A toy company wants a small white plastic robot for children of three and up. The child pulls a string at its back, sets it on a smooth floor and lets go. The robot then runs forward by itself while its face and belly flash. It has blue and red lenses, and two arms that can be posed in play. It sells on a low-price shelf, so cost matters a great deal.

The toy must work at once in a small child's hands and survive them. It gets pulled by the arms, twisted, jerked by its string and leaned on. It lives indoors and dry. The lights run on LR44 button cells (11.6 mm across, 5.4 mm thick), which parents replace. Under IEC 62115 the cells must be out of reach without a tool, and any screw in their cover must stay attached to it.

The maker is a plastic toy moulder with hand assembly. Large visible mouldings must release from moulds that open in one straight line; side slides are accepted only on small parts. Nothing may be soldered while the body is being closed.

| Item | Target or limit |
|---|---|
| Volume | 100,000 a year |
| Height, arms in any pose | 185 mm at most |
| Width over the arms | 120 mm at most |
| Mass with cells | 150 g at most |
| Run from one full pull | 3 m at least |
| Top speed | 1 m/s at most |
| String travel | 450 mm at most |
| Pulling force | 3 N at most |
| Stability | front stays down when it sets off |
| Arms | 90° forward and back, staying where put |
| Light supply | 4.5 V |
| Pull test on string, shoulder and hand | 90 N for some seconds |
| Twist test on an arm | 0.45 N m |
| Child leaning on the toy | 100 N for a moment |

---

**Three metres from one pull**

The string may travel 450 mm and the toy must run 3 m, so each millimetre of string has to give at least 6.7 mm of floor. The hand may be asked for 3 N at most. That work has to be stored and then let out slowly.

I look at three stores. An electric motor pushing 0.15 N at 0.6 m/s, half efficient with its gears, would draw 0.18 W / 4.5 V = 40 mA, on top of up to 25 mA for the lights. That is a poor diet for button cells. A flywheel of 20 g and 20 mm diameter would have to turn at about 10,000 rpm to hold half a joule, and the string would still need a return spring. A flat spiral spring stores the work and draws the string in as well, so I take the spring.

It sits in a drum that also carries the 1.5 mm cord, in two layers at a mean diameter of 16 mm. Eight turns give π × 16 × 8 = 402 mm of travel. The strip is stainless spring steel 301, 0.1 mm thick, 7 mm wide and about 1,110 mm long. Its bending stiffness is 192,000 × 7 × 0.1³ / 12 = 112 N mm². Over eight turns its torque rises from 8.5 to 13.7 N mm. The last cord to leave lies at a radius of 7.35 mm, so the hand feels at most 13.7 / 7.35 = 1.9 N plus friction. The stored work is 11.1 N mm × 50.3 rad = 0.56 J. Over 3.6 m that is a mean push of 0.155 N, about a tenth of the weight at the 150 g limit. All losses must fit inside that, which is why the toy has to stay light.

The wheels are 24 mm across and geared up 1:6, so a pull gives 8 × 6 × π × 24 = 3.6 m. A single stage onto a 10-tooth pinion would need a 60-tooth wheel, 31 mm across at module 0.5, and a separate one-way clutch. I use two stages, 40:16 and 24:10, and let the middle gear be the clutch. Its pin rides in slots 1.5 mm longer than its diameter. Pulling the cord drags the gear out of mesh with the axle pinion, leaving 0.4 mm between the tooth tips. The returning drum drags it back in. The slots run across the line to the drum, so that mesh opens by only 0.08 mm. With the cord home, the toy can coast.

**Slow enough, and on all four wheels**

Without a brake, 0.56 J in a 110 g toy could mean 3 m/s. A centrifugal brake would add small loose pieces. Instead the far end of the pinion is a 5.8 mm rotor, turning in a sleeve of the motor's lid with 45 mg of silicone damping grease in a 0.2 mm gap. The drag is 2π × 2 Pa s × (2.9 mm)³ × 12.1 mm / 0.2 mm, about 0.019 N mm s/rad. It sits behind the clutch, so the child doesn't feel it. Grease alone would still allow 1.4 m/s at full torque; gear and rolling friction take off the rest. I estimate up to 0.75 m/s, or 0.95 m/s with slick gears.

The strongest push at the tyres is 13.7 / 6 / 12 = 0.19 N. I estimate that the front wheels lift at 0.30 N, or 0.26 N with both arms back. The 40 mm wheelbase should therefore work without ballast, if the weighed toy confirms its centre of mass.

**A shell that closes on its own joints**

A left and right split would run the seam through face and belly. I split the body front to back instead. All relief on the face, chest and feet then draws straight forward, and both large shells come from moulds without slides. The sculpted walls lean 2.5° at the seam. Walls are 1.3 mm ABS. The arm axes lie in the seam, so the closing shells trap the arms; the ear lenses are trapped by their flanges in the same way.

Each arm is two cemented ABS halves with a hollow peg, 12 mm outside and 7 mm inside. A 90 N outward pull at the hand, 47 mm below the axis, bends it by 4,230 N mm. Over a section modulus of 150 mm³ that is 28 MPa; the pull itself adds 1 MPa, and ABS yields at roughly 40 MPa. But the 0.8 mm root radius at the flange raises that about 1.8 times locally, to some 50 MPa. The peg isn't proved. It needs to be about 14 mm outside, with seat, flange and O-ring to match, which would bring that peak down to some 32 MPa. An 18 mm flange holds the peg in, and a lug on it meets a rib of the shell at 90° each way. The 0.45 N m twist puts about 47 N on that lug.

For friction I could pinch the peg in the plastic, but 0.1 mm of moulding error would turn a tight arm into a loose one. A 12 × 1 mm rubber O-ring, squeezed by 0.15 mm, forgives more.

The motor stands on the base plate in its own case, so it can be wound and tried before it meets the body. A 90 N jerk on the string pulls the case backward, and braces in the rear shell take that off its two screwed feet.

**Lights without wiring work**

A narrow board, 15 × 70 mm, runs up through the neck. One LED then sits behind the visor and one behind the belly lens, with no wires to either. So far the model has only the bare board and its sockets; LEDs, flasher chip, fuse and diode must still be added. The hub of the right drive wheel is an eccentric that presses one bronze leaf onto another once a turn. This wakes a flasher chip, which sleeps again by itself, so there is no main switch. The price is that ear, shoulder and foot lenses have no light of their own.

Three LR44 cells lie across the back behind a hooked door. Its captive screw has a 1.6 mm neck floating in a 1.8 mm hole that the 2.3 mm thread cannot drop back through. Cell and switch leads are soldered in subassembly and end in two plugs of different size, which cannot be swapped.

**Making and closing it**

At 100,000 a year, moulds pay for every plastic piece. The drum, pinion and eyelet are acetal because they slide; the sliding gear is PA6. Only the drum's cord groove needs side slides, in a small tool. Leaves and cell contacts are stamped, and the axles are headed from bolt steel. Cord, O-rings, cells, plugs, gear pin, grease and screws are bought.

The visor, belly and foot lenses are staked to the front shell, and the board is screwed in. The motor gets 6.5 turns of preload, held by pressing the cord into a cleat on the case. Motor, switch leaves and front axle go onto the base plate. Base, arms and ears are laid in the front shell, both plugs go in, the cord is threaded through its eyelet and five screws close the back. The ring is then tied on, and the first pull peels the cord out of the cleat. Cells and door go in last. For service, the door gives the cells and the same five screws open the body.

**Against the brief**

| Item | Verdict |
|---|---|
| Volume | met: moulded, stamped and headed pieces suit 100,000 a year |
| Height | met: about 166 mm; raised arms stay lower |
| Width | met: 105 mm |
| Mass | estimated at 110 g; to be weighed |
| Run | 3.6 m by gearing, without slip; to be tested |
| Top speed | estimated 0.75 m/s, 0.95 m/s with slick gears; not shown until the spread of grease and gap is worked in; to be tested |
| String travel | met: 402 mm |
| Pulling force | 1.9 N from the spring; friction to be tested |
| Stability | 0.19 N of push against an estimated 0.26 N; to be tested |
| Arms | 90° each way met; holding friction to be tested |
| Supply | met: three cells, 4.5 V |
| Cell access | tool and captive screw provided; IEC 62115 test to be done |
| 90 N pulls | open: peg at 29 MPa, but past yield at its root; drum post to be worked out; shells, cord and knots to be tested |
| 0.45 N m twist | to be tested |
| 100 N lean | to be tested |
| Mould and soldering limits | met |
| Cost | not costed; moulds, pieces and hand assembly must be priced before release |

Two weak spots are my own trades. The knot in the drum ends the pull, so every hard jerk lands on it. Speed depends on gear friction and on the grease, and its margin at the fast end is thin. Both stay open. A knot that slips or cuts the cord needs a new seat in the drum; a toy that runs too fast needs thicker grease or a narrower gap.

design.py (build123d, millimetres) builds the pieces and their assembly, and ends with product, the parts list, where each made piece names the folder of its shop programs. Its other words: bodies: what moves as one, the first standing still; joins: how the copies of a body hold; joints: a tree, each at 0 in the pose drawn; holds_by: the pair that keeps a setting, or hand, or load; stops: copies that meet at the end of a range; couples: gears, screws, belts and cables; rolls: how it runs on the floor; springs: their two ends; cables: drawn only; order: each copy with the way it comes from, and how far; show: about six seconds of the product at work; slack: loose by nature, but captive; along: threaded on before the wire is fixed; bends: pressed aside as the other moves; in_place: wound, tied or threaded where it sits; carries: the load of its use; yearly: how many are made in a year; spec: the ratings, loads, sizes and flows of such a product; turn: leaves its place by turning; drives: what moves each axis. Part 1 of 2:

FILE: design.py
"""Pull-string toy robot with flashing lenses. z is up, the toy faces -y, and its shells part at y = 0."""

import math
from bisect import bisect
from functools import cache
from itertools import accumulate

from build123d import *


FRONT, BACK = -1, 1
LEFT, RIGHT = 1, -1
WALL, RIB, WELL_WALL = 1.3, 1, 0.9
DRAFT = 0.6
LEAN = 2.5  # draft of the sculpted walls at the seam
PLAY = 0.1  # a side, between mouldings
LEAD_IN = 0.3
PIN_TIGHT, WHEEL_TIGHT, PINION_TIGHT = 0.08, 0.04, 0.02  # interference on the diameter; the knurls carry the torque

# Sculpted bodies. A row: z, half width, front depth, its fullness, back depth, its fullness,
# depth and rise of the valley between the feet, x of the middle. Back depths
LEGS = [(1, 38, 34.2, 4.8, 35, 5, 3, 0), (11.5, 38, 34.2, 4.8, 35, 5, 3, 0), (13.6, 37.3, 33.6, 4.7, 34.4, 5, 3.1, 0),
        (14.9, 35.7, 32.3, 4.3, 33.4, 5, 3.5, 0.3), (16.4, 34.9, 31.7, 3.8, 33, 4.8, 4, 1.6), (19, 34.5, 31.4, 3.3, 32.8, 4.6, 6, 5.5),
        (20.6, 33.5, 30.5, 3.1, 32.3, 4.5, 5.8, 6), (21.9, 31.9, 29.3, 2.9, 31.5, 4.4, 4.8, 6), (24, 30.6, 28.2, 2.8, 31, 4.2, 4.2, 5.6),
        (32, 28.8, 25, 2.8, 30, 3.6, 3, 3.6), (42, 27, 21.8, 2.7, 28, 3.2, 1.5, 1), (51, 24.2, 19, 2.5, 23.5, 2.8), (60, 19, 14, 2.4, 17, 2.4)]
CUFFS = [(19, 29, 25, 3, 26, 4), (23.5, 31.7, 27.8, 3.2, 27, 4), (25.6, 31.6, 27.4, 3.2, 27, 4), (26.9, 30.5, 26.2, 3.1, 27, 4),
         (29.8, 30.4, 25.4, 3.2, 27, 4), (31.2, 29.6, 24.6, 3.1, 27, 4), (33, 26, 21, 2.7, 24, 4)]
HIPS = [(39, 28, 24.4, 2.7, 5, 2), (46, 26.4, 22.2, 2.7, 5, 2), (57, 22, 17, 2.5, 5, 2)]
TORSO = [(43, 15, 12, 2.3, 13, 2.3), (49, 20.5, 18.5, 2.3, 18.5, 2.4), (56, 24, 23.6, 2.3, 22, 2.5), (64, 26.8, 26.2, 2.3, 24, 2.6),
         (73, 28.5, 26.4, 2.3, 24.6, 2.6), (82, 29.1, 25.2, 2.6, 24.4, 2.7), (90, 29.1, 23.3, 2.8, 23.3, 2.8), (96, 28.6, 20, 2.8, 20.6, 2.8),
         (101, 26.8, 14.5, 2.6, 16, 2.6), (105, 22, 9, 2.4, 10, 2.4), (108, 12, 5, 2, 6, 2)]
HEAD = [(97, 13, 10, 2, 10, 2), (102, 15.8, 14, 2, 13, 2), (107, 19.8, 19.8, 2.1, 17.5, 2), (112, 23.6, 24.8, 2.2, 22, 2),
        (118, 26.4, 27.4, 2.3, 25.6, 2), (125, 28.1, 28.4, 2.3, 28.2, 2), (133, 28.6, 28.3, 2.3, 29.2, 2), (141, 27.8, 27, 2.2, 28.2, 2),
        (148, 25.7, 24.2, 2.1, 26, 2), (154, 21.6, 19.8, 2, 21.6, 2), (159, 14.8, 13, 2, 14.6, 2), (161.6, 7, 6, 2, 6.8, 2)]
BROW = [(132, 20, 24, 2.5, 5, 2), (137, 24.4, 29.2, 2.7, 5, 2), (141.5, 24.8, 29.6, 2.7, 5, 2), (144.5, 23.8, 28.4, 2.7, 5, 2), (148, 19, 21.5, 2.5, 5, 2)]
VALLEY_WIDTH = 10
# The arm hangs from its shoulder axis; x runs outward from the body
ARM = [(-53, 2.8, 2.8, 2.4, 2.8, 2.4, 0, 0, 6.6), (-51, 5.4, 6.4, 2.6, 5.6, 2.6, 0, 0, 6.9), (-47, 6.9, 7.8, 2.8, 7, 2.8, 0, 0, 7.8),
       (-43, 6.7, 7.2, 2.5, 6.8, 2.5, 0, 0, 8.6), (-40.5, 6.8, 7, 2.3, 6.8, 2.3, 0, 0, 9), (-37.5, 8.4, 9.2, 2.3, 8.8, 2.3, 0, 0, 9.4),
       (-30, 9.9, 11, 2.4, 10.5, 2.4, 0, 0, 10.4), (-23, 10.4, 11.4, 2.4, 11, 2.4, 0, 0, 10.9), (-19.5, 9.9, 10.4, 2.3, 10.2, 2.3, 0, 0, 11),
       (-17, 8, 7.8, 2.1, 7.8, 2.1, 0, 0, 10.6), (-14, 7, 7, 2, 7, 2, 0, 0, 10), (-6, 7, 7, 2, 7, 2, 0, 0, 10)]

# Round bodies about an axis across the toy. A corner: x, radius, fillet
CREST, CREST_Z = [(-12, 14, 0), (-7.8, 23, 5), (0, 24.2, 20), (7.8, 23, 5), (12, 14, 0)], 142.5
EAR_BOSS, EAR_Z = [(17, 20.4, 0), (26.4, 16.8, 6), (29, 14.4, 1.5), (29.4, 8, 0)], 132.6
SHOULDER_BOSS, SHOULDER_X, SHOULDER_Z = [(20, 16, 0), (29.5, 10.6, 1.6), (29.8, 2.5, 0)], 30, 88
SHOULDER = [(0, 2.5, 0), (0.4, 11.6, 2), (9.5, 14.7, 12), (20.2, 11.2, 8), (22.4, 2.5, 0)]
ELBOW, ELBOW_Z = [(12, 7.5, 0), (21.2, 6, 2.5), (22, 1.5, 0)], -21

# Relief
CREST_STEP = (165, 13.2, 17.2, 1)  # z of the middle, half width, half height, rise
DIMPLE = (-22.6, 157.4, 3.6)  # y, z and radius of its sphere
CHEST_PANEL, CHEST_FRAME = (86.8, 24.6, 8, 3, 0.4), (1.4, 0.7)  # z, width, height, corner, depth; width and rise of its frame
STRAP, STRAP_WIDTH, STRAP_RISE = ((19.7, 96.6), (21.6, 110)), 4, 0.6
STUD_D, STUD_Y = 3.8, 17.9
KNEE = [(5.2, 45.6), (12, 42), (18.4, 42), (18.6, 47), (15, 56), (5.2, 56)]
CROTCH = (50.5, 9, 12, 0.7)  # z, width, height, rise over the knees
TOE_STRIP = (18, 4, 20, 8, 0.8)  # x, z, width, height, rise
ELBOW_PAD, ARM_BARS, ARM_RELIEF_X = (-19.6, 7.5, 4), (-23.6, -26.6, -29.6), 9
THUMB, FINGER_GAPS = (4.6, -47.5, 4.2, 7.5), (7.9, 10.2)

# Lenses
LENS = 1.2
VISOR_TOP = [(-19.4, 135.9), (0, 138.2), (19.4, 135.9)]
VISOR_CHIN = [(22.4, 132.6), (21.9, 127.2), (18.6, 121.2), (11, 117.2), (0, 115.8)]
VISOR_SEAT, VISOR_WINDOW, VISOR_PEG = 1.1, (127.5, 26, 14), (17, 130, 19)  # window z, width, height; peg x, z, depth of its boss
EYE_X, EYE_Z, EYE, PUPIL_D, EYE_RISE = 8, 127.6, (5.8, 5), 5.2, 0.5
GOGGLE, GOGGLE_BEAD = (31.6, 14, 6.4), 0.7  # width, height and corner of the bead round both eyes
BELLY_Z, BELLY, BELLY_R, BELLY_Y = 69.5, (16.8, 10.2), 32, 5  # half sizes; radius and centre of its seat
BELLY_WINDOW, BELLY_PEG = (9.5, 6.5), (13, 21)
FOOT_AT, FOOT_PITCH, FOOT_YAW, FOOT_SPLAY, FOOT_LENS = (16.3, -24.6, 30.2), 24, 17, 3, (11.8, 19.6, 5)
FOOT_PEGS, FOOT_PEG_LENGTH = (-4.5, 4.5), 3.2
BADGE = [(0, 6.3), (4.8, 5.5), (6.8, 2.2), (4.8, -3.4), (0, -6)]  # half of the shoulder lens
BADGE_X, BADGE_Z, BADGE_SEAT = 9.7, 1, 12.7
CABOCHON = [(1, 1), (1.8, 0.95), (2.4, 0.82), (2.85, 0.6), (3.1, 0.3)]  # height, size
EAR_D, EAR_FLANGE_D, EAR_FLANGE_X, EAR_TIP_X = 24.8, 27, 26.6, 36.6
PEG_D, PEG_HEAD_GROWTH, PEG_HEAD = 2, 1.2, 0.7  # heat-staked

# Shell fittings
CLEARANCE = 2.7
LIP, LIP_BANDS = 1, ((LEGS, 9, 22), (LEGS, 33, 47), (TORSO, 56, 72), (HEAD, 108, 113), (HEAD, 151.5, 157.5))
SCREW_D, SCREW_LENGTH, PILOT_D, BOSS_D, SCREW_HOLE_D, WELL_D = 2.3, 8, 1.8, 4.8, 2.6, 5.2
BODY_SCREWS = [(0, 143.5, -13), (18.5, 88.5, -8), (-18.5, 88.5, -8), (17, 45.5, -8), (-17, 45.5, -8)]  # x, z, y where the shells meet
PIVOT_NECK, PIVOT_BORE, PIVOT_FLANGE_D, PIVOT_FLANGE_T, PIVOT_X = 12, 7, 18, 3, 26
LUG_R, LUG_WIDTH, STOP_T, PIVOT_WALL, PIVOT_ROOT = 10.5, 6, 2.4, 3, 0.6
PIVOT_D, FRICTION_RING, FRICTION_X, SQUEEZE = PIVOT_NECK + 3 * PLAY, 1, 29, 0.15
ARM_SWING, LEFT_ARM_POSE = 90, 16
ARM_RIB = (10, -13, 20)  # x, z and length of the rib under the shoulder
ARM_WEB = (15.4, -1, 32)  # x, z and height of the web that ties the upper arm into the shoulder
ARM_PINS, PIN_D, PIN_LENGTH = [(10.5, 9), (11, -27), (8, -45.5)], 2, 3
PLATE_Z, PLATE_T, PLATE_LEDGE, PLATE_RIB = 4.6, 1.4, 1.6, (30.4, 38, 3.5)  # y, length and height of the rib
BOARD, BOARD_CORNER, BOARD_Y, BOARD_Z, BOARD_SCREWS = (15, 70, 1), 1, -8, 98, (-11, 13)
LED_Z = (BELLY_Z - BOARD_Z, EYE_Z - BOARD_Z)
# Two sizes of plug, which cannot be swapped. Place along the board, pitch, hole, socket's size, pins' distance from its middle, mated height
CELL_PLUG = (-23, 2, 0.75, (5.9, 4.5, 6), 0.55, 8)  # JST PH
SWITCH_PLUG = (-17.5, 1.5, 0.73, (4.5, 3.5, 4.5), 0.45, 5.6)  # JST ZH
SOCKET_WALL, SOCKET_FLOOR, SOCKET_PIN, PLUG_KEY = 0.5, 1.5, (0.5, 2.7), 1

# Cell pocket
CELL_D, CELL_LENGTH, CELLS = 11.6, 5.4, 3  # IEC LR44, 5.0 to 5.4 long
PACK, PACK_Z, PACK_Y = (29, 33), 68, 26.8
DOOR, DOOR_Z, DOOR_SCREW_Z, DOOR_SINK, HOOK_WIDTH = (24, 26), 69, 77.8, 1.8, 8
POCKET, CELL_Z, PRY_NOTCH = (17.4, 12, 11.9), 66.5, (5.4, 3.2, 3)  # x, width and height of the notch
CAPTIVE_LENGTH, CAPTIVE_NECK, CAPTIVE_NECK_D, CAPTIVE_ROOM_D = 12, 7, 1.6, 3.2
POLE_MARK, MARK_STROKE, MARK_RISE, MARK_Z, CELL_MARK = 3, 0.8, 0.3, 4, (3, 2.8)
DOOR_Y = PACK_Y - WALL
POCKET_Y = DOOR_Y - POCKET[2]
CELL_Y = POCKET_Y + CELL_D / 2
CONTACT_X, CONTACT_T, CONTACT, CONTACT_TAIL, CONTACT_SLOT = 8.65, 0.2, (11.6, 14.2), (6, 2.4), 2.6
CONTACT_GROOVE, LEAD_CLIP = (0.4, 14.4), (3, 2.5, 2.4)  # width and span of the grooves; x, length and height of each lead's clip
TONGUE_ROOT, TONGUE, TONGUE_ANGLE, TONGUE_R, TONGUE_GAP, TONGUE_LAND = 10.1, (7.5, 4), 2.7, 1, 0.6, 0.2
TONGUE_PRELOAD = 1.1  # on the longest cells; 0.5 is left on the shortest

# Spring motor and running gear
MODULE, BACKLASH, SHIFT, GEAR_FIT = 0.5, 0.12, 0.3, 0.1  # the fit on the diameter, at every journal of the gear train
DRUM_TEETH, SMALL_TEETH, LARGE_TEETH, PINION_TEETH = 40, 16, 24, 10
WHEEL_D, TYRE, TYRE_WIDTH, TRACK, FRONT_WHEEL_D, FRONT_TRACK = 24, 1.5, 4, 45, 16, 38
TYRE_STRETCH = 0.025
HUB_D, HUB_LENGTH, DRIVE_HUB_LENGTH, HUB_FLOOR = 4.6, 6.4, 10.2, 1
AXLE_D, AXLE_POINT, AXLE_END_D, AXLE_STEP, AXLE_COLLAR = 2, 0.25, 1.6, 0.4, (2.8, 0.8)
AXLE_LENGTH, FRONT_AXLE_LENGTH = (track + TYRE_WIDTH - 2 * HUB_FLOOR for track in (TRACK, FRONT_TRACK))
WHEEL_SEAT = HUB_LENGTH - HUB_FLOOR
AXLE = (18, WHEEL_D / 2)  # y, z
FRONT_AXLE = (AXLE[0] - 40, FRONT_WHEEL_D / 2)
GEAR_ANGLE, GEAR_SLIDE, GEAR_PIN, GEAR_PIN_SEAT = 160, 1.5, 14, 3.3
GEAR_PIN_PLAY = 0.8  # endwise in its slots: the longest ISO 2338 pin still slides
GEAR = tuple(Vector(AXLE) + Vector(MODULE * (LARGE_TEETH + PINION_TEETH) / 2, 0).rotate(Axis.Z, GEAR_ANGLE))[:2]
DRUM = (GEAR[0], GEAR[1] + MODULE * (DRUM_TEETH + SMALL_TEETH) / 2)
CASE_HALF, CASE_WALL, CASE_R, END_PLAY, RUN = 13.6, 1.3, 13.4, 0.2, 0.2
CASE_INSIDE = CASE_HALF - CASE_WALL
CASE_FLOOR, CASE_CORNER, CORD_WINDOW = PLATE_Z + PLATE_T + 0.2, 2.2, (7.2, 6)
CLEAT_GAP, CLEAT_RIB, CLEAT_END = 1, 1.2, 9
CASE_PINS = [(DRUM[0] + way * (CASE_R - CASE_CORNER), z) for way, z in ((-1, CASE_FLOOR + CASE_CORNER), (-1, DRUM[1] + CASE_R - CASE_CORNER), (1, 20.4))]
FOOT_Z, FOOT_T, MOTOR_SCREWS = 13.4, 1.6, {RIGHT: (-8.5, -6.6), LEFT: (8.5, 26.6)}
BRACE_X, BRACE_Z, BRACE_Y, CHEEK_Z = 10.5, (27, 51), 9, 30
COMB_Z, COMB_OUT, WIRE_D, WIRE_X = 25, 1.2, 0.9, {FRONT: -3.5, BACK: -7}
GEAR_FACE, DRUM_FACE, PINION_FACE = 3.5, 4.2, 4.1
POST_D, POST_TIP, DRUM_D, CORE_D, GROOVE, FLANGE_T, SPRING_POCKET_D = 6, 0.6, 22.2, 13.2, 6, 1.1, 20
DRUM_END = CASE_INSIDE - END_PLAY
DRUM_START, GEAR_START = -GROOVE / 2 - FLANGE_T - DRUM_FACE, END_PLAY - CASE_INSIDE
COVER_T, GROOVE_FLARE, ANCHOR_X, ANCHOR_SLOT, ANCHOR_R = 0.8, 0.2, 6.3, 1.6, 1
# The speed brake: the pinion's hub turns in a sleeve of the lid, on a film of damping grease
BRAKE_D, BRAKE_GAP, BRAKE_WALL, PINION_HUB_D, PINION_SEAT = 5.8, 0.2, 1.2, (6.4, 6.8), 6
# Wound solid, the whole strip is bent alike, by SPRING_BEND (1/mm) beyond its free form: 1250 MPa; the cord stops it at 1170
SPRING_T, SPRING_WIDTH, SPRING_X, SPRING_SLOT, SPRING_BEND = 0.1, 7, 4.15, 1, 0.13
SPRING_TURNS = [(1, 0.7), (25, 0.24)]  # turns and their pitch; the first clears the hook, and the rest lie evenly
SPRING_COILS = list(accumulate((pitch / 2 for turns, pitch in SPRING_TURNS for _ in range(2 * turns)), initial=3.1))  # radius of each half turn
INNER_HOOK_R, INNER_TAB, OUTER_HOOK_R, OUTER_TAB = 0.7, 2.5, 0.75, 1.5
SLIT_ANGLE = math.degrees(math.asin(INNER_HOOK_R / (SPRING_COILS[0] - INNER_HOOK_R)))
SPRING_START = tuple(Vector(-INNER_TAB, 0).rotate(Axis.Z, SLIT_ANGLE))[:2]
SPRING_PATH = [(INNER_TAB + INNER_HOOK_R / math.tan(math.radians(SLIT_ANGLE)), 0), (INNER_HOOK_R, -90 - SLIT_ANGLE),
               *((r, -180) for r in SPRING_COILS), (OUTER_HOOK_R, 180), (OUTER_TAB, 0)]
CORD_D, CORD_WOUND_D, CORD_TURNS = 1.5, 16, 8
STROKE = round(math.pi * CORD_WOUND_D * CORD_TURNS)
CORD_Z = 37
EYELET_D, EYELET_BORE, EYELET_Y, EYELET_LENGTH, EYELET_FLANGE = 5, 2.5, 27, 6, (7.4, 1)
RING_D, RING_SECTION, RING_NOSE, KNOT = 35, (7, 3, 0.9), 4.3, (3.6, 1.6)
CAM_D, CAM_THROW = 5.3, 0.5
LEAF_T, LEAF_WIDTH, LEAF_STUDS, LEAF_TAG, LEAF_STUD_D = 0.15, 4, (0, 4.5), (6, 2.4), 1.6
BLADE_AT, BLADE_LENGTH = (-16.7, -8, 9.9), 36
LEAF_AT, LEAF_LENGTH = (-3.2, 26, 8.6), 15.5
AXLE_LUG_X, AXLE_RIB_X, AXLE_RIB_HEIGHT = 13.6, 11.8, 7
TAG_HOLE_D, TAG_HOLE_AT, TAG_R, LEAF_CORNER = 1, 1.3, 0.9, 0.3
TAG_DROP = LENS - TAG_R + CONTACT_T / 2
TAG_LENGTH = CONTACT_TAIL[0] - TAG_DROP - TAG_R * math.pi / 2
TAG_REACH = TAG_R + TAG_LENGTH - TAG_HOLE_AT - CONTACT_T / 2


def slope(degrees):
    return math.tan(math.radians(degrees))


def eased(rows, step):
    """Rows at even steps, on curves that pass through the given ones without overshoot."""
    rows = [(*row, 0, 0, 0)[:9] for row in rows]
    spans = [math.hypot(b[0] - a[0], max(abs(b[i] - a[i]) for i in (1, 2, 4)), b[7] - a[7]) for a, b in zip(rows, rows[1:])]
    rates = [[(v - u) / h for u, v in zip(a, b)] for a, b, h in zip(rows, rows[1:], spans)]
    inner = ([min((p + q) / 2, 3 * p, 3 * q, key=abs) * (p * q > 0) for p, q in zip(a, b)] for a, b in zip(rates, rates[1:]))
    slopes, run, count = [rates[0], *inner, rates[-1]], [0, *accumulate(spans)], round(sum(spans) / step)
    for i in range(count + 1):
        k = min(bisect(run, s := run[-1] * i / count), len(spans)) - 1
        t, h = (s - run[k]) / spans[k], spans[k]
        yield [(1 - t) ** 2 * ((1 + 2 * t) * a + t * h * p) + t * t * ((3 - 2 * t) * b + (t - 1) * h * q)
               for a, b, p, q in zip(rows[k], rows[k + 1], slopes[k], slopes[k + 1])]


def half_section(row, side, past, count):
    """Evenly spaced points round the front or back of a row, from seam to seam and a little past it."""
    z, half, *depths, valley, rise, middle = (*row, 0, 0, 0)[:9]
    depth, full = depths[:2] if side == FRONT else depths[2:]
    quarter = [(half + slope(LEAN) * past, -past, z)]
    for k in range(91):
        c, s = math.cos(math.radians(k)), math.sin(math.radians(k))
        r = (c ** full + s ** full) ** (-1 / full)
        x = (half - slope(LEAN) * depth * r * s) * r * c
        dip = math.exp(-(x / VALLEY_WIDTH) ** 2) * (side == FRONT)
        quarter.append((x, depth * r * s - valley * dip, z + rise * dip))
    run, points = [0, *accumulate(map(math.dist, quarter, quarter[1:]))], []
    for i in range(count + 1):
        k = min(bisect(run, s := run[-1] * i / count), len(run) - 1) - 1
        points.append([a + (b - a) * (s - run[k]) / (run[k + 1] - run[k]) for a, b in zip(quarter[k], quarter[k + 1])])
    return [Vector(middle + way * x, side * y, z) for way, some in ((1, points), (-1, points[-2::-1])) for x, y, z in some]


def tangents(points):
    return [points[min(k + 1, len(points) - 1)] - points[max(k - 1, 0)] for k in range(len(points))]


def row_step(rows):
    return 3 if rows in (TORSO, HEAD, HIPS) else 1


def hull(rows, side, grow=0):
    """The front or back half of a sculpted body, lofted through its rows; grow offsets its surface."""
    past, count = 2 + len(rows) / 10 + rows[0][1] / 100, 16 if rows is LEGS else 10
    net = [half_section(row, side, past, count) for row in eased(rows, row_step(rows))]
    upward, wires = list(zip(*map(tangents, zip(*net)))), []
    for line, ups in zip(net, upward):
        moves = [along.cross(up).normalized() * side * grow for along, up in zip(tangents(line), ups)]
        if line is net[0] or line is net[-1]:
            moves = [Vector(move.X, move.Y, moves[0].Z) for move in moves]
        moves[0].Y = moves[-1].Y = 0
        points = [point + move for point, move in zip(line, moves)]
        wires.append(Wire([Edge.make_spline(points, parameters=list(range(len(points)))), Edge.make_line(points[-1], points[0])]))
    return Solid.make_loft(wires)


def barrel(corners, z, side, grow=0):
    """A round body about an axis along x at height z."""
    with BuildPart() as body:
        with BuildSketch(Plane.XY.offset(z)) as profile:
            Polygon(*[(x, -r) for x, r, _ in corners], *[(x, r) for x, r, _ in corners[::-1]], align=None)
            for x, r, radius in corners:
                if radius:
                    fillet([v for v in profile.vertices() if math.dist((v.X, abs(v.Y)), (x, r)) < 0.01], radius)
            if grow:
                offset(amount=grow)
            Rectangle(200, 100, align=(Align.CENTER, Align.MAX if side == FRONT else Align.MIN), mode=Mode.SUBTRACT)
        revolve(axis=Axis((0, 0, z), (1, 0, 0)))
    return body.part


def both(shape):
    """A shape and its twin on the other side of the toy."""
    return [shape, shape.mirror(Plane.YZ)]


def facing(y):
    """The sketch plane at y, seen from the front: its x and y are the toy's x and z."""
    return Plane.XZ.offset(-y)


def prism(sketch, start, end, taper=0):
    """An outline seen from the front, drawn along y from start to end."""
    solids = [Solid.extrude_taper(facing(start) * face, (0, end - start, 0), taper) if taper else
              Solid.extrude(facing(start) * face, (0, end - start, 0)) for face in sketch.faces()]
    return Part(solids)


def post(x, z, d, start, end, taper=0):
    """A round post along y, d across at start; a positive taper widens it toward its end."""
    place, length = Plane((x, start, z), x_dir=(0.6, 0, 0.8), z_dir=(0, end - start, 0)), abs(end - start)
    return Solid.make_cone(d / 2, d / 2 + length * slope(taper), length, place) if taper else Solid.make_cylinder(d / 2, length, place)


def block(x, z, width, height, start, end, taper=DRAFT, corner=0):
    """A rib or pad along y, of the given size at start; a positive taper widens it toward its end."""
    with BuildPart() as pad:
        with BuildSketch(Plane((x, start, z), x_dir=(1, 0, 0), z_dir=(0, end - start, 0))):
            RectangleRounded(width, height, corner) if corner else Rectangle(width, height)
        extrude(amount=abs(end - start), taper=-taper)
    return pad.part


def oval(x, z, half_width, half_height):
    with BuildSketch() as outline:
        with Locations((x, z)):
            Ellipse(half_width, half_height)
    return outline.sketch


def oblong(x, z, width, height, corner):
    with BuildSketch() as outline:
        with Locations((x, z)):
            RectangleRounded(width, height, corner)
    return outline.sketch


def layer(low, high, low_draft, high_draft):
    """A level layer of the toy between two heights at the seam; each face climbs away from the seam by its draft."""
    with BuildPart() as slab:
        with BuildSketch(Plane.YZ):
            Polygon(*[(y, low + abs(y) * slope(low_draft)) for y in (-50, 0, 50)],
                    *[(y, high + abs(y) * slope(high_draft)) for y in (50, 0, -50)], align=None)
        extrude(amount=50, both=True)
    return slab.part


def footprint(inset):
    """The outline of the sole, seen from above."""
    points = half_section(LEGS[0], BACK, 0, 16)[1:-1] + half_section(LEGS[0], FRONT, 0, 16)[-2:0:-1]
    inward = [(after - before).normalized().rotate(Axis.Z, 90) for before, after in zip(points[-1:] + points, points[1:] + points[:1])]
    ring = [(point + way * inset - Vector(0, 0, point.Z)) for point, way in zip(points, inward)]
    return Face(Wire([Edge.make_spline(ring[15:] + ring[:15], periodic=True)]))


def seam_band(rows, low, high, inset):
    """The seam's outline between two heights, set in from the outside."""
    points = [Vector(row[1], row[0]) for row in eased(rows, row_step(rows))]
    edge = [point + way.normalized().rotate(Axis.Z, 90) * inset for point, way in zip(points, tangents(points))]
    with BuildSketch() as band:
        with BuildLine():
            flank = Spline(*edge)
            Polyline(flank @ 1, (0, edge[-1].Y), (0, edge[0].Y), flank @ 0)
        make_face()
        mirror(about=Plane.YZ)
        with Locations((0, (low + high) / 2)):
            Rectangle(100, high - low, mode=Mode.INTERSECT)
    return band.sketch


def visor_outline(grow=0):
    with BuildSketch() as outline:
        with BuildLine():
            brow = ThreePointArc(*VISOR_TOP)
            chin = Spline(*VISOR_CHIN, *[(-x, z) for x, z in VISOR_CHIN[-2::-1]])
            Spline(brow @ 1, chin @ 0, tangents=(brow % 1, chin % 0))
            Spline(chin @ 1, brow @ 0, tangents=(chin % 1, brow % 0))
        make_face()
        if grow:
            width, height, _ = outline.sketch.bounding_box().size
            middle = outline.sketch.bounding_box().center()
            stretch = (1 + 2 * grow / width, 1 + 2 * grow / height, 1)
            scale(by=stretch, about=middle)
    return outline.sketch


def badge_outline(size=1):
    """The shoulder lens: a rounded shield."""
    with BuildSketch() as outline:
        with BuildLine():
            Spline(*[(x * size, z * size) for x, z in BADGE], tangents=((1, 0), (-1, 0)), tangent_scalars=(1, 1))
            mirror(about=Plane.YZ)
        make_face()
    return outline.face()


def foot_outline(size=1, grow=0):
    width, height, corner = FOOT_LENS
    return oblong(0, 0, width * size + 2 * grow, height * size + 2 * grow, corner * size + grow).face()


def foot_seat(out=0):
    """The sloping plane that the left foot lens lies on, moved forward by out."""
    return Plane(Pos(0, -out, 0) * Pos(FOOT_AT) * Rot(0, 0, FOOT_YAW) * Rot(90 - FOOT_PITCH, 0, 0) * Rot(0, 0, FOOT_SPLAY))


def foot_pegs():
    """x and z of each peg of the left foot lens, and y of the face that it is staked on."""
    spots = [foot_seat().from_local_coords((0, along)) for along in FOOT_PEGS]
    return [(spot.X, spot.Z, spot.Y + FOOT_PEG_LENGTH) for spot in spots]


def visor_pegs():
    x, z, depth = VISOR_PEG
    return [(way * x, z, -depth) for way in (LEFT, RIGHT)]


def belly_pegs():
    x, depth = BELLY_PEG
    return [(way * x, BELLY_Z, -depth) for way in (LEFT, RIGHT)]


def shell_pegs():
    return visor_pegs() + belly_pegs() + [(way * x, z, y) for x, z, y in foot_pegs() for way in (LEFT, RIGHT)]


def belly_sphere(grow=0):
    return Solid.make_sphere(BELLY_R + grow, Plane((0, BELLY_Y, BELLY_Z), x_dir=(0, 1, 0)))


def belly_prism(grow=0):
    return prism(oval(0, BELLY_Z, BELLY[0] + grow, BELLY[1] + grow), -12, -40)


def figure(side):
    """The outside that both shells share: legs, torso and helmet with their bosses, cuffs, straps and crest."""
    z, half_width, half_height, rise = CREST_STEP
    step = Solid.make_loft([(facing(y) * oval(0, z, half_width - shrink, half_height - shrink)).wire()
                            for y, shrink in ((-side * 1.8, 0), (side * 28, 1.5))])
    with BuildPart() as strap:
        with BuildSketch(facing(-side * 1.6)):
            SlotArc(Edge.make_line(*STRAP), STRAP_WIDTH + 1)
        extrude(amount=-side * 24, taper=1.5)
    with BuildPart() as body:
        add(hull(LEGS, side))
        add(both(hull(CUFFS, side) & block(FOOT_AT[0] + 12, 26, 22, 20, -side * 1.7, side * 40, 0)))
        add(hull(TORSO, side))
        add(both(barrel(SHOULDER_BOSS, SHOULDER_Z, side)))
        add(both(strap.part & hull(TORSO, side, STRAP_RISE)))
        add(hull(HEAD, side))
        add(step & hull(HEAD, side, rise))
        add(barrel(CREST, CREST_Z, side))
        add(both(barrel(EAR_BOSS, EAR_Z, side)))
    return body.part


def room(side):
    """The space that both shells share inside, with the seats of arms, ears and base plate."""
    ear_seat = [(EAR_FLANGE_X - 3, EAR_D / 2 - 1.4, 0), (EAR_FLANGE_X - 0.35, EAR_D / 2 - 1.4, 0), (EAR_FLANGE_X - 2 * PLAY, EAR_FLANGE_D / 2 + PLAY, 0),
                (EAR_FLANGE_X + LENS + 0.05, EAR_FLANGE_D / 2 + PLAY, 0), (EAR_FLANGE_X + LENS + 0.15, EAR_D / 2 + PLAY, 0), (31, EAR_D / 2 + PLAY, 0)]
    ear_wall = [(EAR_FLANGE_X - 1.45, 5, 0), (EAR_FLANGE_X - 2.2, 17, 0), (32, 17, 0)]
    ring_x, ring_r = FRICTION_X - FRICTION_RING / 2, PIVOT_NECK / 2 + FRICTION_RING * (1 - SQUEEZE)
    pivot_seat = [(PIVOT_X - 1, PIVOT_D / 2 + PIVOT_ROOT + 1, 0), (PIVOT_X + PIVOT_ROOT, PIVOT_D / 2, 0), (ring_x - PLAY, PIVOT_D / 2, 0),
                  (ring_x - PLAY / 2, ring_r, 0), (SHOULDER_X + 0.5, ring_r, 0)]
    plate_top = PLATE_Z + PLATE_T
    fall = LEGS[0][4] * slope(DRAFT)
    with BuildPart() as space:
        add(hull(LEGS, side, -WALL))
        add(both(hull(CUFFS, side, -WALL - 0.2) & block(FOOT_AT[0] + 19, 26, 20, 20, -side * 1.7, side * 40, 0)))
        add(layer(-1, plate_top + 2.1, 0, DRAFT), mode=Mode.SUBTRACT)
        add(Solid.extrude(footprint(WALL + PLATE_LEDGE), (0, 0, 10)) & layer(CLEARANCE - 2, 11, 2, 0))
        add(Solid.extrude(footprint(WALL), (0, 0, 10)) & layer(PLATE_Z - fall, plate_top + 2 * PLAY + fall, DRAFT, -DRAFT))
        add(hull(TORSO, side, -WALL))
        add(both(barrel(SHOULDER_BOSS, SHOULDER_Z, side, -WALL)))
        add(hull(HEAD, side, -WALL))
        add(barrel(CREST, CREST_Z, side, -WALL))
        add(both(barrel(EAR_BOSS, EAR_Z, side, -WALL)))
        add(both(barrel([(x, r, 0) for x, r, _ in ear_wall], EAR_Z, side)), mode=Mode.SUBTRACT)
        add(both(barrel(ear_seat, EAR_Z, side)))
        add(both(block(PIVOT_X + 1.5 * PLAY + 2, SHOULDER_Z, 4, 2 * LUG_R + 1, -side * 0.3, side * 20)), mode=Mode.SUBTRACT)
        add(both(barrel(pivot_seat, SHOULDER_Z, side)))
        # The stops that end each arm's swing
        add(both(block(PIVOT_X, SHOULDER_Z - (LUG_WIDTH + STOP_T) / 2, 2 * PIVOT_FLANGE_T, STOP_T - 0.04, side * (PIVOT_FLANGE_D / 2 - 0.2), side * 20)), mode=Mode.SUBTRACT)
    return space.part


def beyond_seam(side):
    return Solid.make_box(130, 40, 230, Plane((-65, 0 if side == FRONT else -40, -30)))


@cache
def front_outside():
    """The figure with brow, studs, chest frame, knees and toe strips, and the seats of its lenses."""
    z, width, height, corner, depth = CHEST_PANEL
    frame, frame_rise = CHEST_FRAME
    toe_x, toe_z, toe_width, toe_height, toe_rise = TOE_STRIP
    with BuildSketch() as knee:
        Polygon(*KNEE, align=None)
        fillet(knee.vertices(), 2)
    with BuildPart() as stud:
        add(post(*STRAP[0], STUD_D, -STUD_Y, -10, 2))
        fillet(stud.edges().sort_by(Axis.Y)[0], 1.2)
    with BuildPart() as shell:
        add(figure(FRONT))
        add(hull(BROW, FRONT))
        add(both(stud.part))
        add(prism(oblong(0, z, width + 2 * frame, height + 2 * frame, corner + frame), -16, -40) & hull(TORSO, FRONT, frame_rise))
        add(both(prism(knee.sketch, -10, -30) & hull(HIPS, FRONT)))
        add(prism(oblong(0, *CROTCH[:3], 1.5), -11, -30) & hull(HIPS, FRONT, CROTCH[3]))
        add(both(prism(oblong(toe_x, toe_z, toe_width, toe_height, 2.5), -25, -40) & hull(LEGS, FRONT, toe_rise)))
        add(layer(-1, CLEARANCE, 0, DRAFT), mode=Mode.SUBTRACT)
        add(Solid.make_sphere(DIMPLE[2], Plane((0, *DIMPLE[:2]), x_dir=(0, -1, 1), z_dir=(1, 0, 0))), mode=Mode.SUBTRACT)
        add(prism(oblong(0, z, width, height, corner), -15, -40) - hull(TORSO, FRONT, -depth), mode=Mode.SUBTRACT)
        # Lens seats, windows and peg holes
        add(prism(visor_outline(PLAY), -10, -40) - hull(HEAD, FRONT, -VISOR_SEAT), mode=Mode.SUBTRACT)
        add(prism(oblong(0, *VISOR_WINDOW, 5), -19, -40), mode=Mode.SUBTRACT)
        add(belly_prism(1.1) & belly_sphere(0.7))
        add(belly_prism(PLAY) - belly_sphere(), mode=Mode.SUBTRACT)
        add(prism(oval(0, BELLY_Z, *BELLY_WINDOW), -21, -40), mode=Mode.SUBTRACT)
        add(both(Solid.extrude(foot_seat(0.4) * foot_outline(grow=0.9), (0, 5, 0))))
        add(both(Solid.extrude(foot_seat() * foot_outline(grow=PLAY), (0, -8, 0))), mode=Mode.SUBTRACT)
        add([post(x, z, PEG_D + 2 * PLAY, y + 0.5, -40) for x, z, y in shell_pegs()], mode=Mode.SUBTRACT)
    return shell.part


@cache
def front_inside():
    """The front shell's hollow, less its lips, ribs and bosses"""
    z, width, height, corner, depth = CHEST_PANEL
    bosses = BODY_SCREWS + [(0, BOARD_Z + along, BOARD_Y - BOARD[2]) for along in BOARD_SCREWS]
    lips = [prism(seam_band(rows, low, high, (WALL + PLAY) / 2), -1, LIP) for rows, low, high in LIP_BANDS]
    with BuildPart() as space:
        add(room(FRONT))
        add(hull(BROW, FRONT, -WALL))
        add(prism(oblong(0, CROTCH[0], CROTCH[1] - 2 * WALL, CROTCH[2] - 2 * WALL, 0.5), -10, -30) & hull(HIPS, FRONT, CROTCH[3] - WALL))
        # The wall steps in behind each seat
        add(prism(visor_outline(1.2), -14.8, -40) - hull(HEAD, FRONT, -VISOR_SEAT - LENS), mode=Mode.SUBTRACT)
        add(prism(oblong(0, z, width + 2, height + 2, corner + 1), -14, -40) - hull(TORSO, FRONT, -depth - LENS), mode=Mode.SUBTRACT)
        add(belly_prism(1.3) - belly_sphere(-WALL), mode=Mode.SUBTRACT)
        add(both(Solid.extrude(foot_seat(-WALL) * foot_outline(grow=1.2), (0, -8, 0))), mode=Mode.SUBTRACT)
        add([post(x, z, PEG_D + 2.6, y, -36, DRAFT) for x, z, y in shell_pegs()], mode=Mode.SUBTRACT)
        add(both(block(AXLE_RIB_X, FRONT_AXLE[1] + (AXLE_D + PLAY + AXLE_RIB_HEIGHT) / 2, WALL, AXLE_RIB_HEIGHT, FRONT_AXLE[0] + 3, -36)), mode=Mode.SUBTRACT)
        add([post(x, z, BOSS_D, y, -36, DRAFT) for x, z, y in bosses], mode=Mode.SUBTRACT)
        add([post(x, z, PILOT_D, y + 0.5, y - (10 if x else 12.5), -DRAFT) for x, z, y in bosses])
        add(beyond_seam(FRONT).cut(*lips))
    return space.part


def make_front_shell():
    with BuildPart() as shell:
        add(front_outside())
        add(front_inside(), mode=Mode.SUBTRACT)
    return shell.part


def pole_marks():
    """Plus, minus and the three cells the right way round, raised on the pocket's floor (IEC 62115)."""
    length, height = CELL_MARK
    with BuildSketch() as marks:
        with Locations([(hand * CELL_LENGTH, CELL_Z + MARK_Z) for hand in (LEFT, RIGHT)]):
            Rectangle(POLE_MARK, MARK_STROKE)
        with Locations((LEFT * CELL_LENGTH, CELL_Z + MARK_Z)):
            Rectangle(MARK_STROKE, POLE_MARK)
        with Locations((0, CELL_Z - MARK_Z)), GridLocations(CELL_LENGTH, 0, CELLS, 1):
            Rectangle(length, height)
            with Locations((RIGHT * length / 2, 0)):
                Rectangle(2 * MARK_STROKE, height / 2)
    return marks.sketch


@cache
def rear_outside():
    """The figure with its backpack for the cells, its screw wells and the cord's boss"""
    hook_z, screw_y = DOOR_Z - DOOR[1] / 2 + 1.55, DOOR_Y - DOOR_SINK + LENS
    with BuildPart() as pack:
        add(block(0, PACK_Z, *PACK, PACK_Y, 12, 4, 4))
        fillet(pack.faces().sort_by(Axis.Y)[-1].edges(), 1.2)
    with BuildPart() as shell:
        add(figure(BACK))
        add(layer(-1, CLEARANCE, 0, DRAFT), mode=Mode.SUBTRACT)
        add(pack.part)
        add(post(0, CORD_Z, EYELET_D + 2 * WALL, EYELET_Y + EYELET_LENGTH - EYELET_FLANGE[1], 20, 8))
        add([post(x, z, WELL_D + 4, y - 1, 1) for x, z, y in BODY_SCREWS])
        # Screw wells, door recess, cell pocket and the eyelet's hole
        add([post(x, z, WELL_D, y + WALL, 40, DRAFT) for x, z, y in BODY_SCREWS], mode=Mode.SUBTRACT)
        add([post(x, z, SCREW_HOLE_D, y - 0.5, y + 2) for x, z, y in BODY_SCREWS], mode=Mode.SUBTRACT)
        add(block(0, DOOR_Z, DOOR[0] + 2 * PLAY, DOOR[1] + 2 * PLAY, DOOR_Y, 30, 3, 2.1), mode=Mode.SUBTRACT)
        add(block(0, CELL_Z, *POCKET[:2], POCKET_Y, 30), mode=Mode.SUBTRACT)
        add(both(block((POCKET[0] - CONTACT_GROOVE[0]) / 2, CELL_Z, *CONTACT_GROOVE, POCKET_Y, 30)), mode=Mode.SUBTRACT)
        add(prism(pole_marks(), POCKET_Y, POCKET_Y + MARK_RISE))
        add(block(PRY_NOTCH[0], CELL_Z + POCKET[1] / 2, *PRY_NOTCH[1:], POCKET_Y + 3, 30), mode=Mode.SUBTRACT)
        add(both(block(CONTACT_X - 0.5, CELL_Z, 1, CONTACT_SLOT, POCKET_Y - 2, POCKET_Y + 1, 0)), mode=Mode.SUBTRACT)
        add(block(0, hook_z, HOOK_WIDTH + 0.6, 3.2, DOOR_Y - 3, DOOR_Y + 0.5, 0), mode=Mode.SUBTRACT)
        add(post(0, DOOR_SCREW_Z, WELL_D + 2.2, DOOR_Y - DOOR_SINK, 30, 3), mode=Mode.SUBTRACT)
        # The door screw's thread runs out of its pilot into a room of its own, before it meets the door
        add(post(0, DOOR_SCREW_Z, CAPTIVE_ROOM_D, screw_y - CAPTIVE_NECK + 2 * PLAY, DOOR_Y, 3), mode=Mode.SUBTRACT)
        add(post(0, DOOR_SCREW_Z, PILOT_D, DOOR_Y, screw_y - CAPTIVE_LENGTH - 0.6), mode=Mode.SUBTRACT)
        add(post(0, CORD_Z, EYELET_D, EYELET_Y - 0.5, 40), mode=Mode.SUBTRACT)
    return shell.part


@cache
def rear_inside():
    """The rear shell's hollow, less the walls of pocket and wells"""
    grooves = [prism(seam_band(rows, low - 0.2, high + 0.2, (WALL - PLAY) / 2), -1, LIP + PLAY) for rows, low, high in LIP_BANDS]
    clip_x, clip_length, clip_height = LEAD_CLIP
    motor = across((0, 0)) * Solid.extrude(case_outline(0.08).face(), (0, 0, CASE_HALF))
    with BuildPart() as space:
        add(room(BACK))
        # Braces take the cord's pull and a hand's weight off the motor's feet; cheeks keep its halves shut
        add(both(block(BRACE_X, sum(BRACE_Z) / 2, WALL, BRACE_Z[1] - BRACE_Z[0], BRACE_Y, 36) - motor), mode=Mode.SUBTRACT)
        add(both(block(CASE_HALF + 3 * PLAY + 2, CHEEK_Z, 4, WALL, DRUM[0] + CASE_R - 4, 36)), mode=Mode.SUBTRACT)
        add(block(0, PACK_Z, PACK[0] - 2 * WALL, PACK[1] - 2 * WALL, DOOR_Y - LENS, 13, 4, 2.6))
        add(beyond_seam(BACK))
        add(grooves)
        add(block(0, CELL_Z, POCKET[0] + 2 * LENS, POCKET[1] + 2 * LENS, POCKET_Y - LENS, 30, DRAFT, 1.8), mode=Mode.SUBTRACT)
        add(block(PRY_NOTCH[0], CELL_Z + POCKET[1] / 2, *(size + 2 * LENS for size in PRY_NOTCH[1:]), POCKET_Y + 3 - LENS, 30), mode=Mode.SUBTRACT)
        add(both(block((POCKET[0] - CONTACT_GROOVE[0]) / 2, CELL_Z, *(size + 2 * LENS + PLAY for size in CONTACT_GROOVE), POCKET_Y - LENS, 30)), mode=Mode.SUBTRACT)
        # Room for the bend of each contact's tag, and a clip for its lead
        add(both(block(CONTACT_X, CELL_Z, 2 * TAG_R - CONTACT_T, CONTACT_SLOT + 2 * PLAY, POCKET_Y - TAG_DROP, POCKET_Y - 2)))
        for up in (1, -1):
            add(both(block(clip_x, CELL_Z + up * (WIRE_D + 1) / 2, clip_length, 1, POCKET_Y - LENS - clip_height, POCKET_Y - 0.5)), mode=Mode.SUBTRACT)
        add(post(0, DOOR_SCREW_Z, WELL_D + 4.6, DOOR_Y - DOOR_SINK - LENS, 30, 3), mode=Mode.SUBTRACT)
        add(post(0, DOOR_SCREW_Z, CAPTIVE_ROOM_D + 2, DOOR_Y - DOOR_SINK - CAPTIVE_LENGTH - 0.6, 30, DRAFT), mode=Mode.SUBTRACT)
        add(post(0, CORD_Z, EYELET_D + 3, EYELET_Y, 33, 3), mode=Mode.SUBTRACT)
        add([post(x, z, WELL_D + 2 * WELL_WALL, y, 36, DRAFT) for x, z, y in BODY_SCREWS], mode=Mode.SUBTRACT)
    return space.part


def make_rear_shell():
    with BuildPart() as shell:
        add(rear_outside())
        add(rear_inside(), mode=Mode.SUBTRACT)
    return shell.part


@cache
def arm_outside(side):
    """Half of the left arm, with its half of the pivot."""
    inner = PIVOT_X - SHOULDER_X
    pivot = [(inner - PIVOT_FLANGE_T - 2 * PLAY, PIVOT_BORE / 4, 0), (inner - PIVOT_FLANGE_T, PIVOT_FLANGE_D / 2, 0), (inner, PIVOT_FLANGE_D / 2, 0),
             (inner + 0.05, PIVOT_NECK / 2, PIVOT_ROOT + 0.2), (-PIVOT_ROOT, PIVOT_NECK / 2, 0), (1, PIVOT_NECK / 2 + PIVOT_ROOT + 1, 0)]
    with BuildPart() as arm:
        add(hull(ARM, side))
        add(barrel(SHOULDER, 0, side))
        add(barrel(ELBOW, ELBOW_Z, side))
        add(barrel(pivot, 0, side))
        add(block(inner - PIVOT_FLANGE_T / 2, LUG_R - 2.5, PIVOT_FLANGE_T - PLAY, 5, -side, side * LUG_WIDTH / 2, -DRAFT))
        for x in FINGER_GAPS:
            add(prism(oblong(x, -48.2, 1, 6, 0.45), side * 2, side * 12) - hull(ARM, side, -0.35), mode=Mode.SUBTRACT)
        if side == FRONT:
            raised = hull(ARM, side, 0.7)
            add(prism(oblong(ARM_RELIEF_X, *ELBOW_PAD, 1.8), -4, -16) & hull(ARM, side, 1.1))
            add([prism(oblong(ARM_RELIEF_X, z, 6.5, 1.6, 0.7), -4, -16) & raised for z in ARM_BARS])
            add(prism(oblong(*THUMB, 2), -2, -16) & raised)
            add(prism(Pos(BADGE_X, BADGE_Z) * badge_outline(1.13), -BADGE_SEAT + 2.8, -BADGE_SEAT - 0.5))
            add(prism(Pos(BADGE_X, BADGE_Z) * badge_outline(1.015), -BADGE_SEAT, -20), mode=Mode.SUBTRACT)
            add(post(BADGE_X, BADGE_Z, PEG_D + 2 * PLAY, -BADGE_SEAT + 3, -20), mode=Mode.SUBTRACT)
    return arm.part


@cache
def arm_inside(side):
    """The hollow of an arm half, with sockets in front and pins behind"""
    with BuildPart() as space:
        add(hull(ARM, side, -WALL))
        add(barrel(SHOULDER, 0, side, -WALL))
        add(block(0, 0, 2 * PIVOT_WALL, 28, -side * 0.3, side * 16), mode=Mode.SUBTRACT)
        add(block(*ARM_RIB, RIB, -side * 0.2, side * 16), mode=Mode.SUBTRACT)
        add(block(*ARM_WEB[:2], RIB, ARM_WEB[2], -side * 0.25, side * 16), mode=Mode.SUBTRACT)
        if side == FRONT:
            add(post(BADGE_X, BADGE_Z, 18, WALL - BADGE_SEAT, -20), mode=Mode.SUBTRACT)
        add(barrel([(PIVOT_X - SHOULDER_X - PIVOT_FLANGE_T - 1, PIVOT_BORE / 2, 0), (4, PIVOT_BORE / 2, 0)], 0, side))
        add([post(x, z, PIN_D + (2 if side == FRONT else 0.8), side * 0.1, side * 16, DRAFT) for x, z in ARM_PINS], mode=Mode.SUBTRACT)
        add(beyond_seam(side).moved(Pos(0, 0, -SHOULDER_Z)))
        if side == FRONT:
            add([post(x, z, PIN_D, 0.5, -PIN_LENGTH) for x, z in ARM_PINS])
        else:
            add([post(x, z, PIN_D - PLAY, 1, 0.5 - PIN_LENGTH) for x, z in ARM_PINS], mode=Mode.SUBTRACT)
    return space.part


def arm_half(side, hand):
    with BuildPart() as half:
        add(arm_outside(side))
        add(arm_inside(side), mode=Mode.SUBTRACT)
        if hand == RIGHT:
            mirror(about=Plane.YZ, mode=Mode.REPLACE)
    return half.part


def make_left_arm_front():
    return arm_half(FRONT, LEFT)


def make_left_arm_back():
    return arm_half(BACK, LEFT)


def make_right_arm_front():
    return arm_half(FRONT, RIGHT)


def make_right_arm_back():
    return arm_half(BACK, RIGHT)


def make_friction_ring():
    """An O-ring on each arm's pivot; the closed shells squeeze it, and the arm stays where it is put."""
    with BuildPart() as ring:
        Torus((PIVOT_NECK + FRICTION_RING) / 2, FRICTION_RING / 2)
    return ring.part


def peg_end(d, staked):
    """Diameter and length of what stands out behind the staking face: the head, or the peg that it is melted from."""
    head = d + PEG_HEAD_GROWTH
    return (head, PEG_HEAD) if staked else (d, PEG_HEAD * (head / d) ** 2)


def peg_ends(pegs, staked):
    d, length = peg_end(PEG_D, staked)
    return [post(x, z, d, y, y + length) for x, z, y in pegs]


def make_visor(staked=True):
    back = 0.03 - VISOR_SEAT
    with BuildSketch() as eyes:
        with Locations((EYE_X, EYE_Z), (-EYE_X, EYE_Z)):
            Ellipse(*EYE)
            Ellipse(EYE[0] - 1.2, EYE[1] - 1.2, mode=Mode.SUBTRACT)
            Circle(PUPIL_D / 2)
        add(oblong(0, EYE_Z, *GOGGLE) - oblong(0, EYE_Z, GOGGLE[0] - 2 * GOGGLE_BEAD, GOGGLE[1] - 2 * GOGGLE_BEAD, GOGGLE[2] - GOGGLE_BEAD))
    with BuildPart() as visor:
        add(prism(visor_outline(), -10, -40) & hull(HEAD, FRONT, back + LENS))
        add(prism(eyes.sketch, -18, -40) & hull(HEAD, FRONT, back + LENS + EYE_RISE))
        add(hull(HEAD, FRONT, back).cut(*[post(x, z, PEG_D, y, -40) for x, z, y in visor_pegs()]), mode=Mode.SUBTRACT)
        add(peg_ends(visor_pegs(), staked))
    return visor.part


def make_belly_lens(staked=True):
    with BuildSketch() as flutes:
        with Locations((0, BELLY_Z)):
            Ellipse(BELLY[0] - 3, BELLY[1] - 2.6)
            Ellipse(BELLY[0] - 4.2, BELLY[1] - 3.8, mode=Mode.SUBTRACT)
            with GridLocations(0, 2.6, 1, 3):
                SlotOverall(15, 1.3)
    with BuildPart() as lens:
        add(belly_prism() & belly_sphere(WALL))
        add(prism(flutes.sketch, -20, -40) & belly_sphere(WALL + 0.3))
        add(belly_sphere().cut(*[post(x, z, PEG_D, y, -40) for x, z, y in belly_pegs()]), mode=Mode.SUBTRACT)
        add(peg_ends(belly_pegs(), staked))
    return lens.part


def foot_lens(hand, staked):
    with BuildPart() as lens:
        extrude(foot_seat() * foot_outline(), CABOCHON[0][0], dir=(0, -1, 0))
        loft([foot_seat(height) * foot_outline(size) for height, size in CABOCHON])
        add([post(x, z, PEG_D, y, y - FOOT_PEG_LENGTH - 0.8) for x, z, y in foot_pegs()])
        add(peg_ends(foot_pegs(), staked))
        if hand == RIGHT:
            mirror(about=Plane.YZ, mode=Mode.REPLACE)
    return lens.part


def make_left_foot_lens(staked=True):
    return foot_lens(LEFT, staked)


def make_right_foot_lens(staked=True):
    return foot_lens(RIGHT, staked)


def make_shoulder_lens(staked=True):
    with BuildPart() as lens:
        extrude(facing(0) * badge_outline(), CABOCHON[0][0], dir=(0, -1, 0))
        loft([facing(-height) * badge_outline(size) for height, size in CABOCHON])
        add(post(0, 0, PEG_D, 0, WALL))
        add(peg_ends([(0, 0, WALL)], staked))
    return lens.part


def make_ear_lens():
    r, tip = EAR_D / 2, EAR_TIP_X - EAR_FLANGE_X
    with BuildPart() as ear:
        with BuildSketch(Plane.XZ):
            with BuildLine():
                skirt = Polyline((r - 2.1, 3.3), (r - 1.4, 2.6), (r - LENS, 0), (EAR_FLANGE_D / 2, 0), (EAR_FLANGE_D / 2, LENS), (r, LENS), (r - 0.05, 3.7), (r - 1, 4))
                dome = RadiusArc(skirt @ 1, (4.8, tip - 0.5), -11)
                crown = Polyline(dome @ 1, (4.4, tip - 0.1), (0, tip), (0, tip - 1.4), (4.4, tip - 1.7))
                RadiusArc(crown @ 1, skirt @ 0, 10)
            make_face()
        revolve(axis=Axis.Z)
    return ear.part


def pin(at, d, start, end, taper=0):
    """A round pin along z, d across at start; a positive taper widens it toward its end."""
    place, length = Plane((*at[:2], start), x_dir=(0.6, 0.8, 0), z_dir=(0, 0, end - start)), abs(end - start)
    return Solid.make_cone(d / 2, d / 2 + length * slope(taper), length, place) if taper else Solid.make_cylinder(d / 2, length, place)


def mouth(at, d, z, way):
    """The lead-in of a hole of diameter d that opens at z and runs that way along z."""
    return pin(at, d + 2 * LEAD_IN, z, z + way * (LEAD_IN + PLAY), -45)

def leaf_studs():
    return ([(BLADE_AT[0], BLADE_AT[1] + along, BLADE_AT[2]) for along in LEAF_STUDS]
            + [(LEAF_AT[0] - along, LEAF_AT[1], LEAF_AT[2]) for along in LEAF_STUDS])


def make_base_plate(staked=True):
    top = PLATE_Z + PLATE_T
    head_d, head = peg_end(LEAF_STUD_D, staked)
    with BuildPart() as plate:
        extrude(footprint(WALL + 0.15).moved(Pos(0, 0, PLATE_Z)), PLATE_T, dir=(0, 0, 1))
        with BuildSketch(Plane.XY.offset(PLATE_Z)):
            with Locations([(hand * TRACK / 2, AXLE[0]) for hand in (LEFT, RIGHT)]):
                RectangleRounded(TYRE_WIDTH + 3, WHEEL_D - 1.2, 2.4)
            with Locations([(hand * FRONT_TRACK / 2, FRONT_AXLE[0]) for hand in (LEFT, RIGHT)]):
                RectangleRounded(TYRE_WIDTH + 1.6, FRONT_WHEEL_D + 0.8, 1)
        extrude(amount=PLATE_T, mode=Mode.SUBTRACT)
        # Slotted lugs for the front axle
        with BuildSketch(Plane.XY.offset(top)):
            with Locations([(hand * AXLE_LUG_X, FRONT_AXLE[0]) for hand in (LEFT, RIGHT)]):
                RectangleRounded(1.5, 6, 0.4)
        extrude(amount=3.8, taper=1)
        with BuildSketch(Plane.YZ):
            with Locations((FRONT_AXLE[0], FRONT_AXLE[1] + 3 - RUN)):
                SlotCenterToCenter(6, AXLE_D + RUN, rotation=90)
        extrude(amount=AXLE_LUG_X + 2, both=True, mode=Mode.SUBTRACT)
        # A rib spreads the motor's load along the rear edge
        with BuildSketch(Plane.XY.offset(top)):
            with Locations((0, PLATE_RIB[0])):
                RectangleRounded(PLATE_RIB[1], PLATE_T, 0.5)
        extrude(amount=PLATE_RIB[2], taper=1)
        # Ribs and screw bosses for the motor
        with BuildSketch(Plane.XY.offset(top)):
            with Locations([(hand * (CASE_HALF + 0.6), GEAR[0] - 1) for hand in (LEFT, RIGHT)]):
                RectangleRounded(1, 10, 0.3)
        extrude(amount=1.6)
        add([pin(at, BOSS_D, FOOT_Z, top, DRAFT) for at in MOTOR_SCREWS.values()])
        add([pin(at, PILOT_D, FOOT_Z, top - 0.3) for at in MOTOR_SCREWS.values()], mode=Mode.SUBTRACT)
        # Posts for the switch leaves
        for x, y, z in leaf_studs():
            add([pin((x, y), 3, z, top, 1), pin((x, y), LEAF_STUD_D, z, z + LEAF_T), pin((x, y), head_d, z + LEAF_T, z + LEAF_T + head)])
    return plate.part


def case_outline(inset=0):
    with BuildSketch() as outline:
        with Locations((DRUM[0], CASE_FLOOR)):
            Rectangle(2 * CASE_R, DRUM[1] + CASE_R - CASE_FLOOR, align=(Align.CENTER, Align.MIN))
        *corners, top_rear = outline.vertices().sort_by(Axis((0, 0, 0), (1, 1, 0)))
        fillet(corners, CASE_CORNER)
        fillet(outline.vertices().sort_by_distance(top_rear)[0], CASE_R - 1)
        if inset:
            offset(amount=-inset)
    return outline.sketch


def cord_window(grow=0):
    width, height = CORD_WINDOW
    return Solid.make_box(10 + grow, height + 2 * grow, width + 2 * grow, Plane((DRUM[0] + CASE_R - 8, CORD_Z - 0.3 - height / 2 - grow, -width / 2 - grow)))


def case_half(hand):
    """A tray that opens at z = 0; its x and y are the toy's y and z."""
    screw_x, screw_y = MOTOR_SCREWS[hand]
    wall_y = DRUM[0] + hand * (CASE_R - 0.6)
    with BuildPart() as half:
        extrude(case_outline(), CASE_HALF, taper=DRAFT)
        extrude(case_outline(CASE_WALL), CASE_INSIDE, taper=DRAFT, mode=Mode.SUBTRACT)
        add([pin(at, PIN_D + 1.8, 0, CASE_INSIDE + 0.3, DRAFT) for at in CASE_PINS])
        if hand == RIGHT:
            mirror(about=Plane.XY, mode=Mode.REPLACE)
        # The foot, with its notch for the screw
        with BuildSketch():
            with Locations(((wall_y + screw_y + hand * 3) / 2, FOOT_Z + FOOT_T / 2)):
                Rectangle(abs(screw_y - wall_y) + 3, FOOT_T + 2 * abs(screw_x) * slope(DRAFT))
        extrude(amount=hand * (abs(screw_x) + 2.6), taper=DRAFT)
        with BuildSketch(Plane.XZ.offset(-FOOT_Z)):
            with Locations((screw_y, screw_x + hand * 3)):
                SlotCenterToCenter(6, SCREW_HOLE_D, rotation=90)
        extrude(amount=3, both=True, mode=Mode.SUBTRACT)
        add(cord_window(), mode=Mode.SUBTRACT)
        add([pin(AXLE, AXLE_D + GEAR_FIT, hand * 5, hand * CASE_HALF), mouth(AXLE, AXLE_D + GEAR_FIT, hand * CASE_INSIDE, hand)], mode=Mode.SUBTRACT)
    return half.part


def gear_slot(z, wall=0):
    """The slot that the sliding gear's pin rides in, or the boss round it."""
    with BuildSketch(Plane.XY.offset(z)) as slot:
        with Locations((GEAR[0] - GEAR_SLIDE / 2, GEAR[1])):
            SlotOverall(AXLE_D + GEAR_SLIDE + 2 * wall, AXLE_D + GEAR_FIT + 2 * wall)
    return slot.sketch


def post_d(z):
    """The diameter of the drum's tapered post at z."""
    return POST_D - 2 * (z - DRUM_START + END_PLAY) * slope(DRAFT)


def make_motor_case():
    shoulder, tip, pin_floor = DRUM_START - END_PLAY, CASE_HALF + POST_TIP, -CASE_INSIDE - GEAR_PIN_SEAT
    with BuildPart() as case:
        add(case_half(RIGHT))
        add([hole for at in CASE_PINS for hole in (pin(at, PIN_D, 0, -PIN_LENGTH - 0.5), mouth(at, PIN_D, 0, -1))], mode=Mode.SUBTRACT)
        # A comb on each end wall grips a switch wire
        for side, x in WIRE_X.items():
            with BuildSketch():
                with Locations((DRUM[0] + side * (CASE_R + COMB_OUT), COMB_Z)):
                    Rectangle(2 * COMB_OUT + 2, WALL)
            extrude(amount=x - 1.5, taper=DRAFT)
            with BuildSketch(Plane.XZ.offset(-COMB_Z)):
                with Locations((DRUM[0] + side * (CASE_R + COMB_OUT), x - 1)):
                    SlotCenterToCenter(2, WIRE_D, rotation=90)
            extrude(amount=WALL, both=True, mode=Mode.SUBTRACT)
        # The cleat beside the window grips the cord, and so the preload, until the ring is tied on; the first pull peels the cord out
        with BuildSketch():
            with Locations((DRUM[0] + CASE_R, CORD_Z)), GridLocations(0, CLEAT_GAP + CLEAT_RIB, 1, 2):
                Rectangle(CASE_R / 2, CLEAT_RIB, align=(Align.MAX, Align.CENTER))
            add(case_outline(CASE_WALL / 2), mode=Mode.SUBTRACT)
        extrude(amount=-CLEAT_END, taper=DRAFT)
        add(cord_window(), mode=Mode.SUBTRACT)
        # A deep slot keeps the gear pin upright while the lid comes on
        extrude(gear_slot(-CASE_HALF, 1.1), pin_floor + CASE_HALF - 1, taper=2)
        extrude(gear_slot(-CASE_INSIDE), -GEAR_PIN_SEAT, mode=Mode.SUBTRACT)
        extrude(gear_slot(-CASE_INSIDE, LEAD_IN), -LEAD_IN - PLAY, taper=45, mode=Mode.SUBTRACT)
        # The drum's post: pointed, cored from outside, and slit for the spring with a flared mouth
        add([pin(DRUM, POST_D + 2, shoulder, -CASE_INSIDE, 1), pin(DRUM, POST_D, shoulder, CASE_HALF, -DRAFT), pin(DRUM, post_d(CASE_HALF), CASE_HALF, tip, -35)])
        add([pin(DRUM, POST_D - 0.4, -CASE_HALF, shoulder - CASE_WALL, -1), pin(DRUM, POST_D - 2.1, -CASE_HALF, SPRING_X - 1.4, -DRAFT)], mode=Mode.SUBTRACT)
        for start, flare in ((SPRING_X - PLAY, DRAFT), (tip - 2, 20)):
            with BuildSketch(Plane.XY.offset(start)):
                with Locations(DRUM):
                    Rectangle(POST_D + 1, SPRING_SLOT, rotation=SLIT_ANGLE)
            extrude(amount=tip - start + PLAY, taper=-flare, mode=Mode.SUBTRACT)
    return case.part
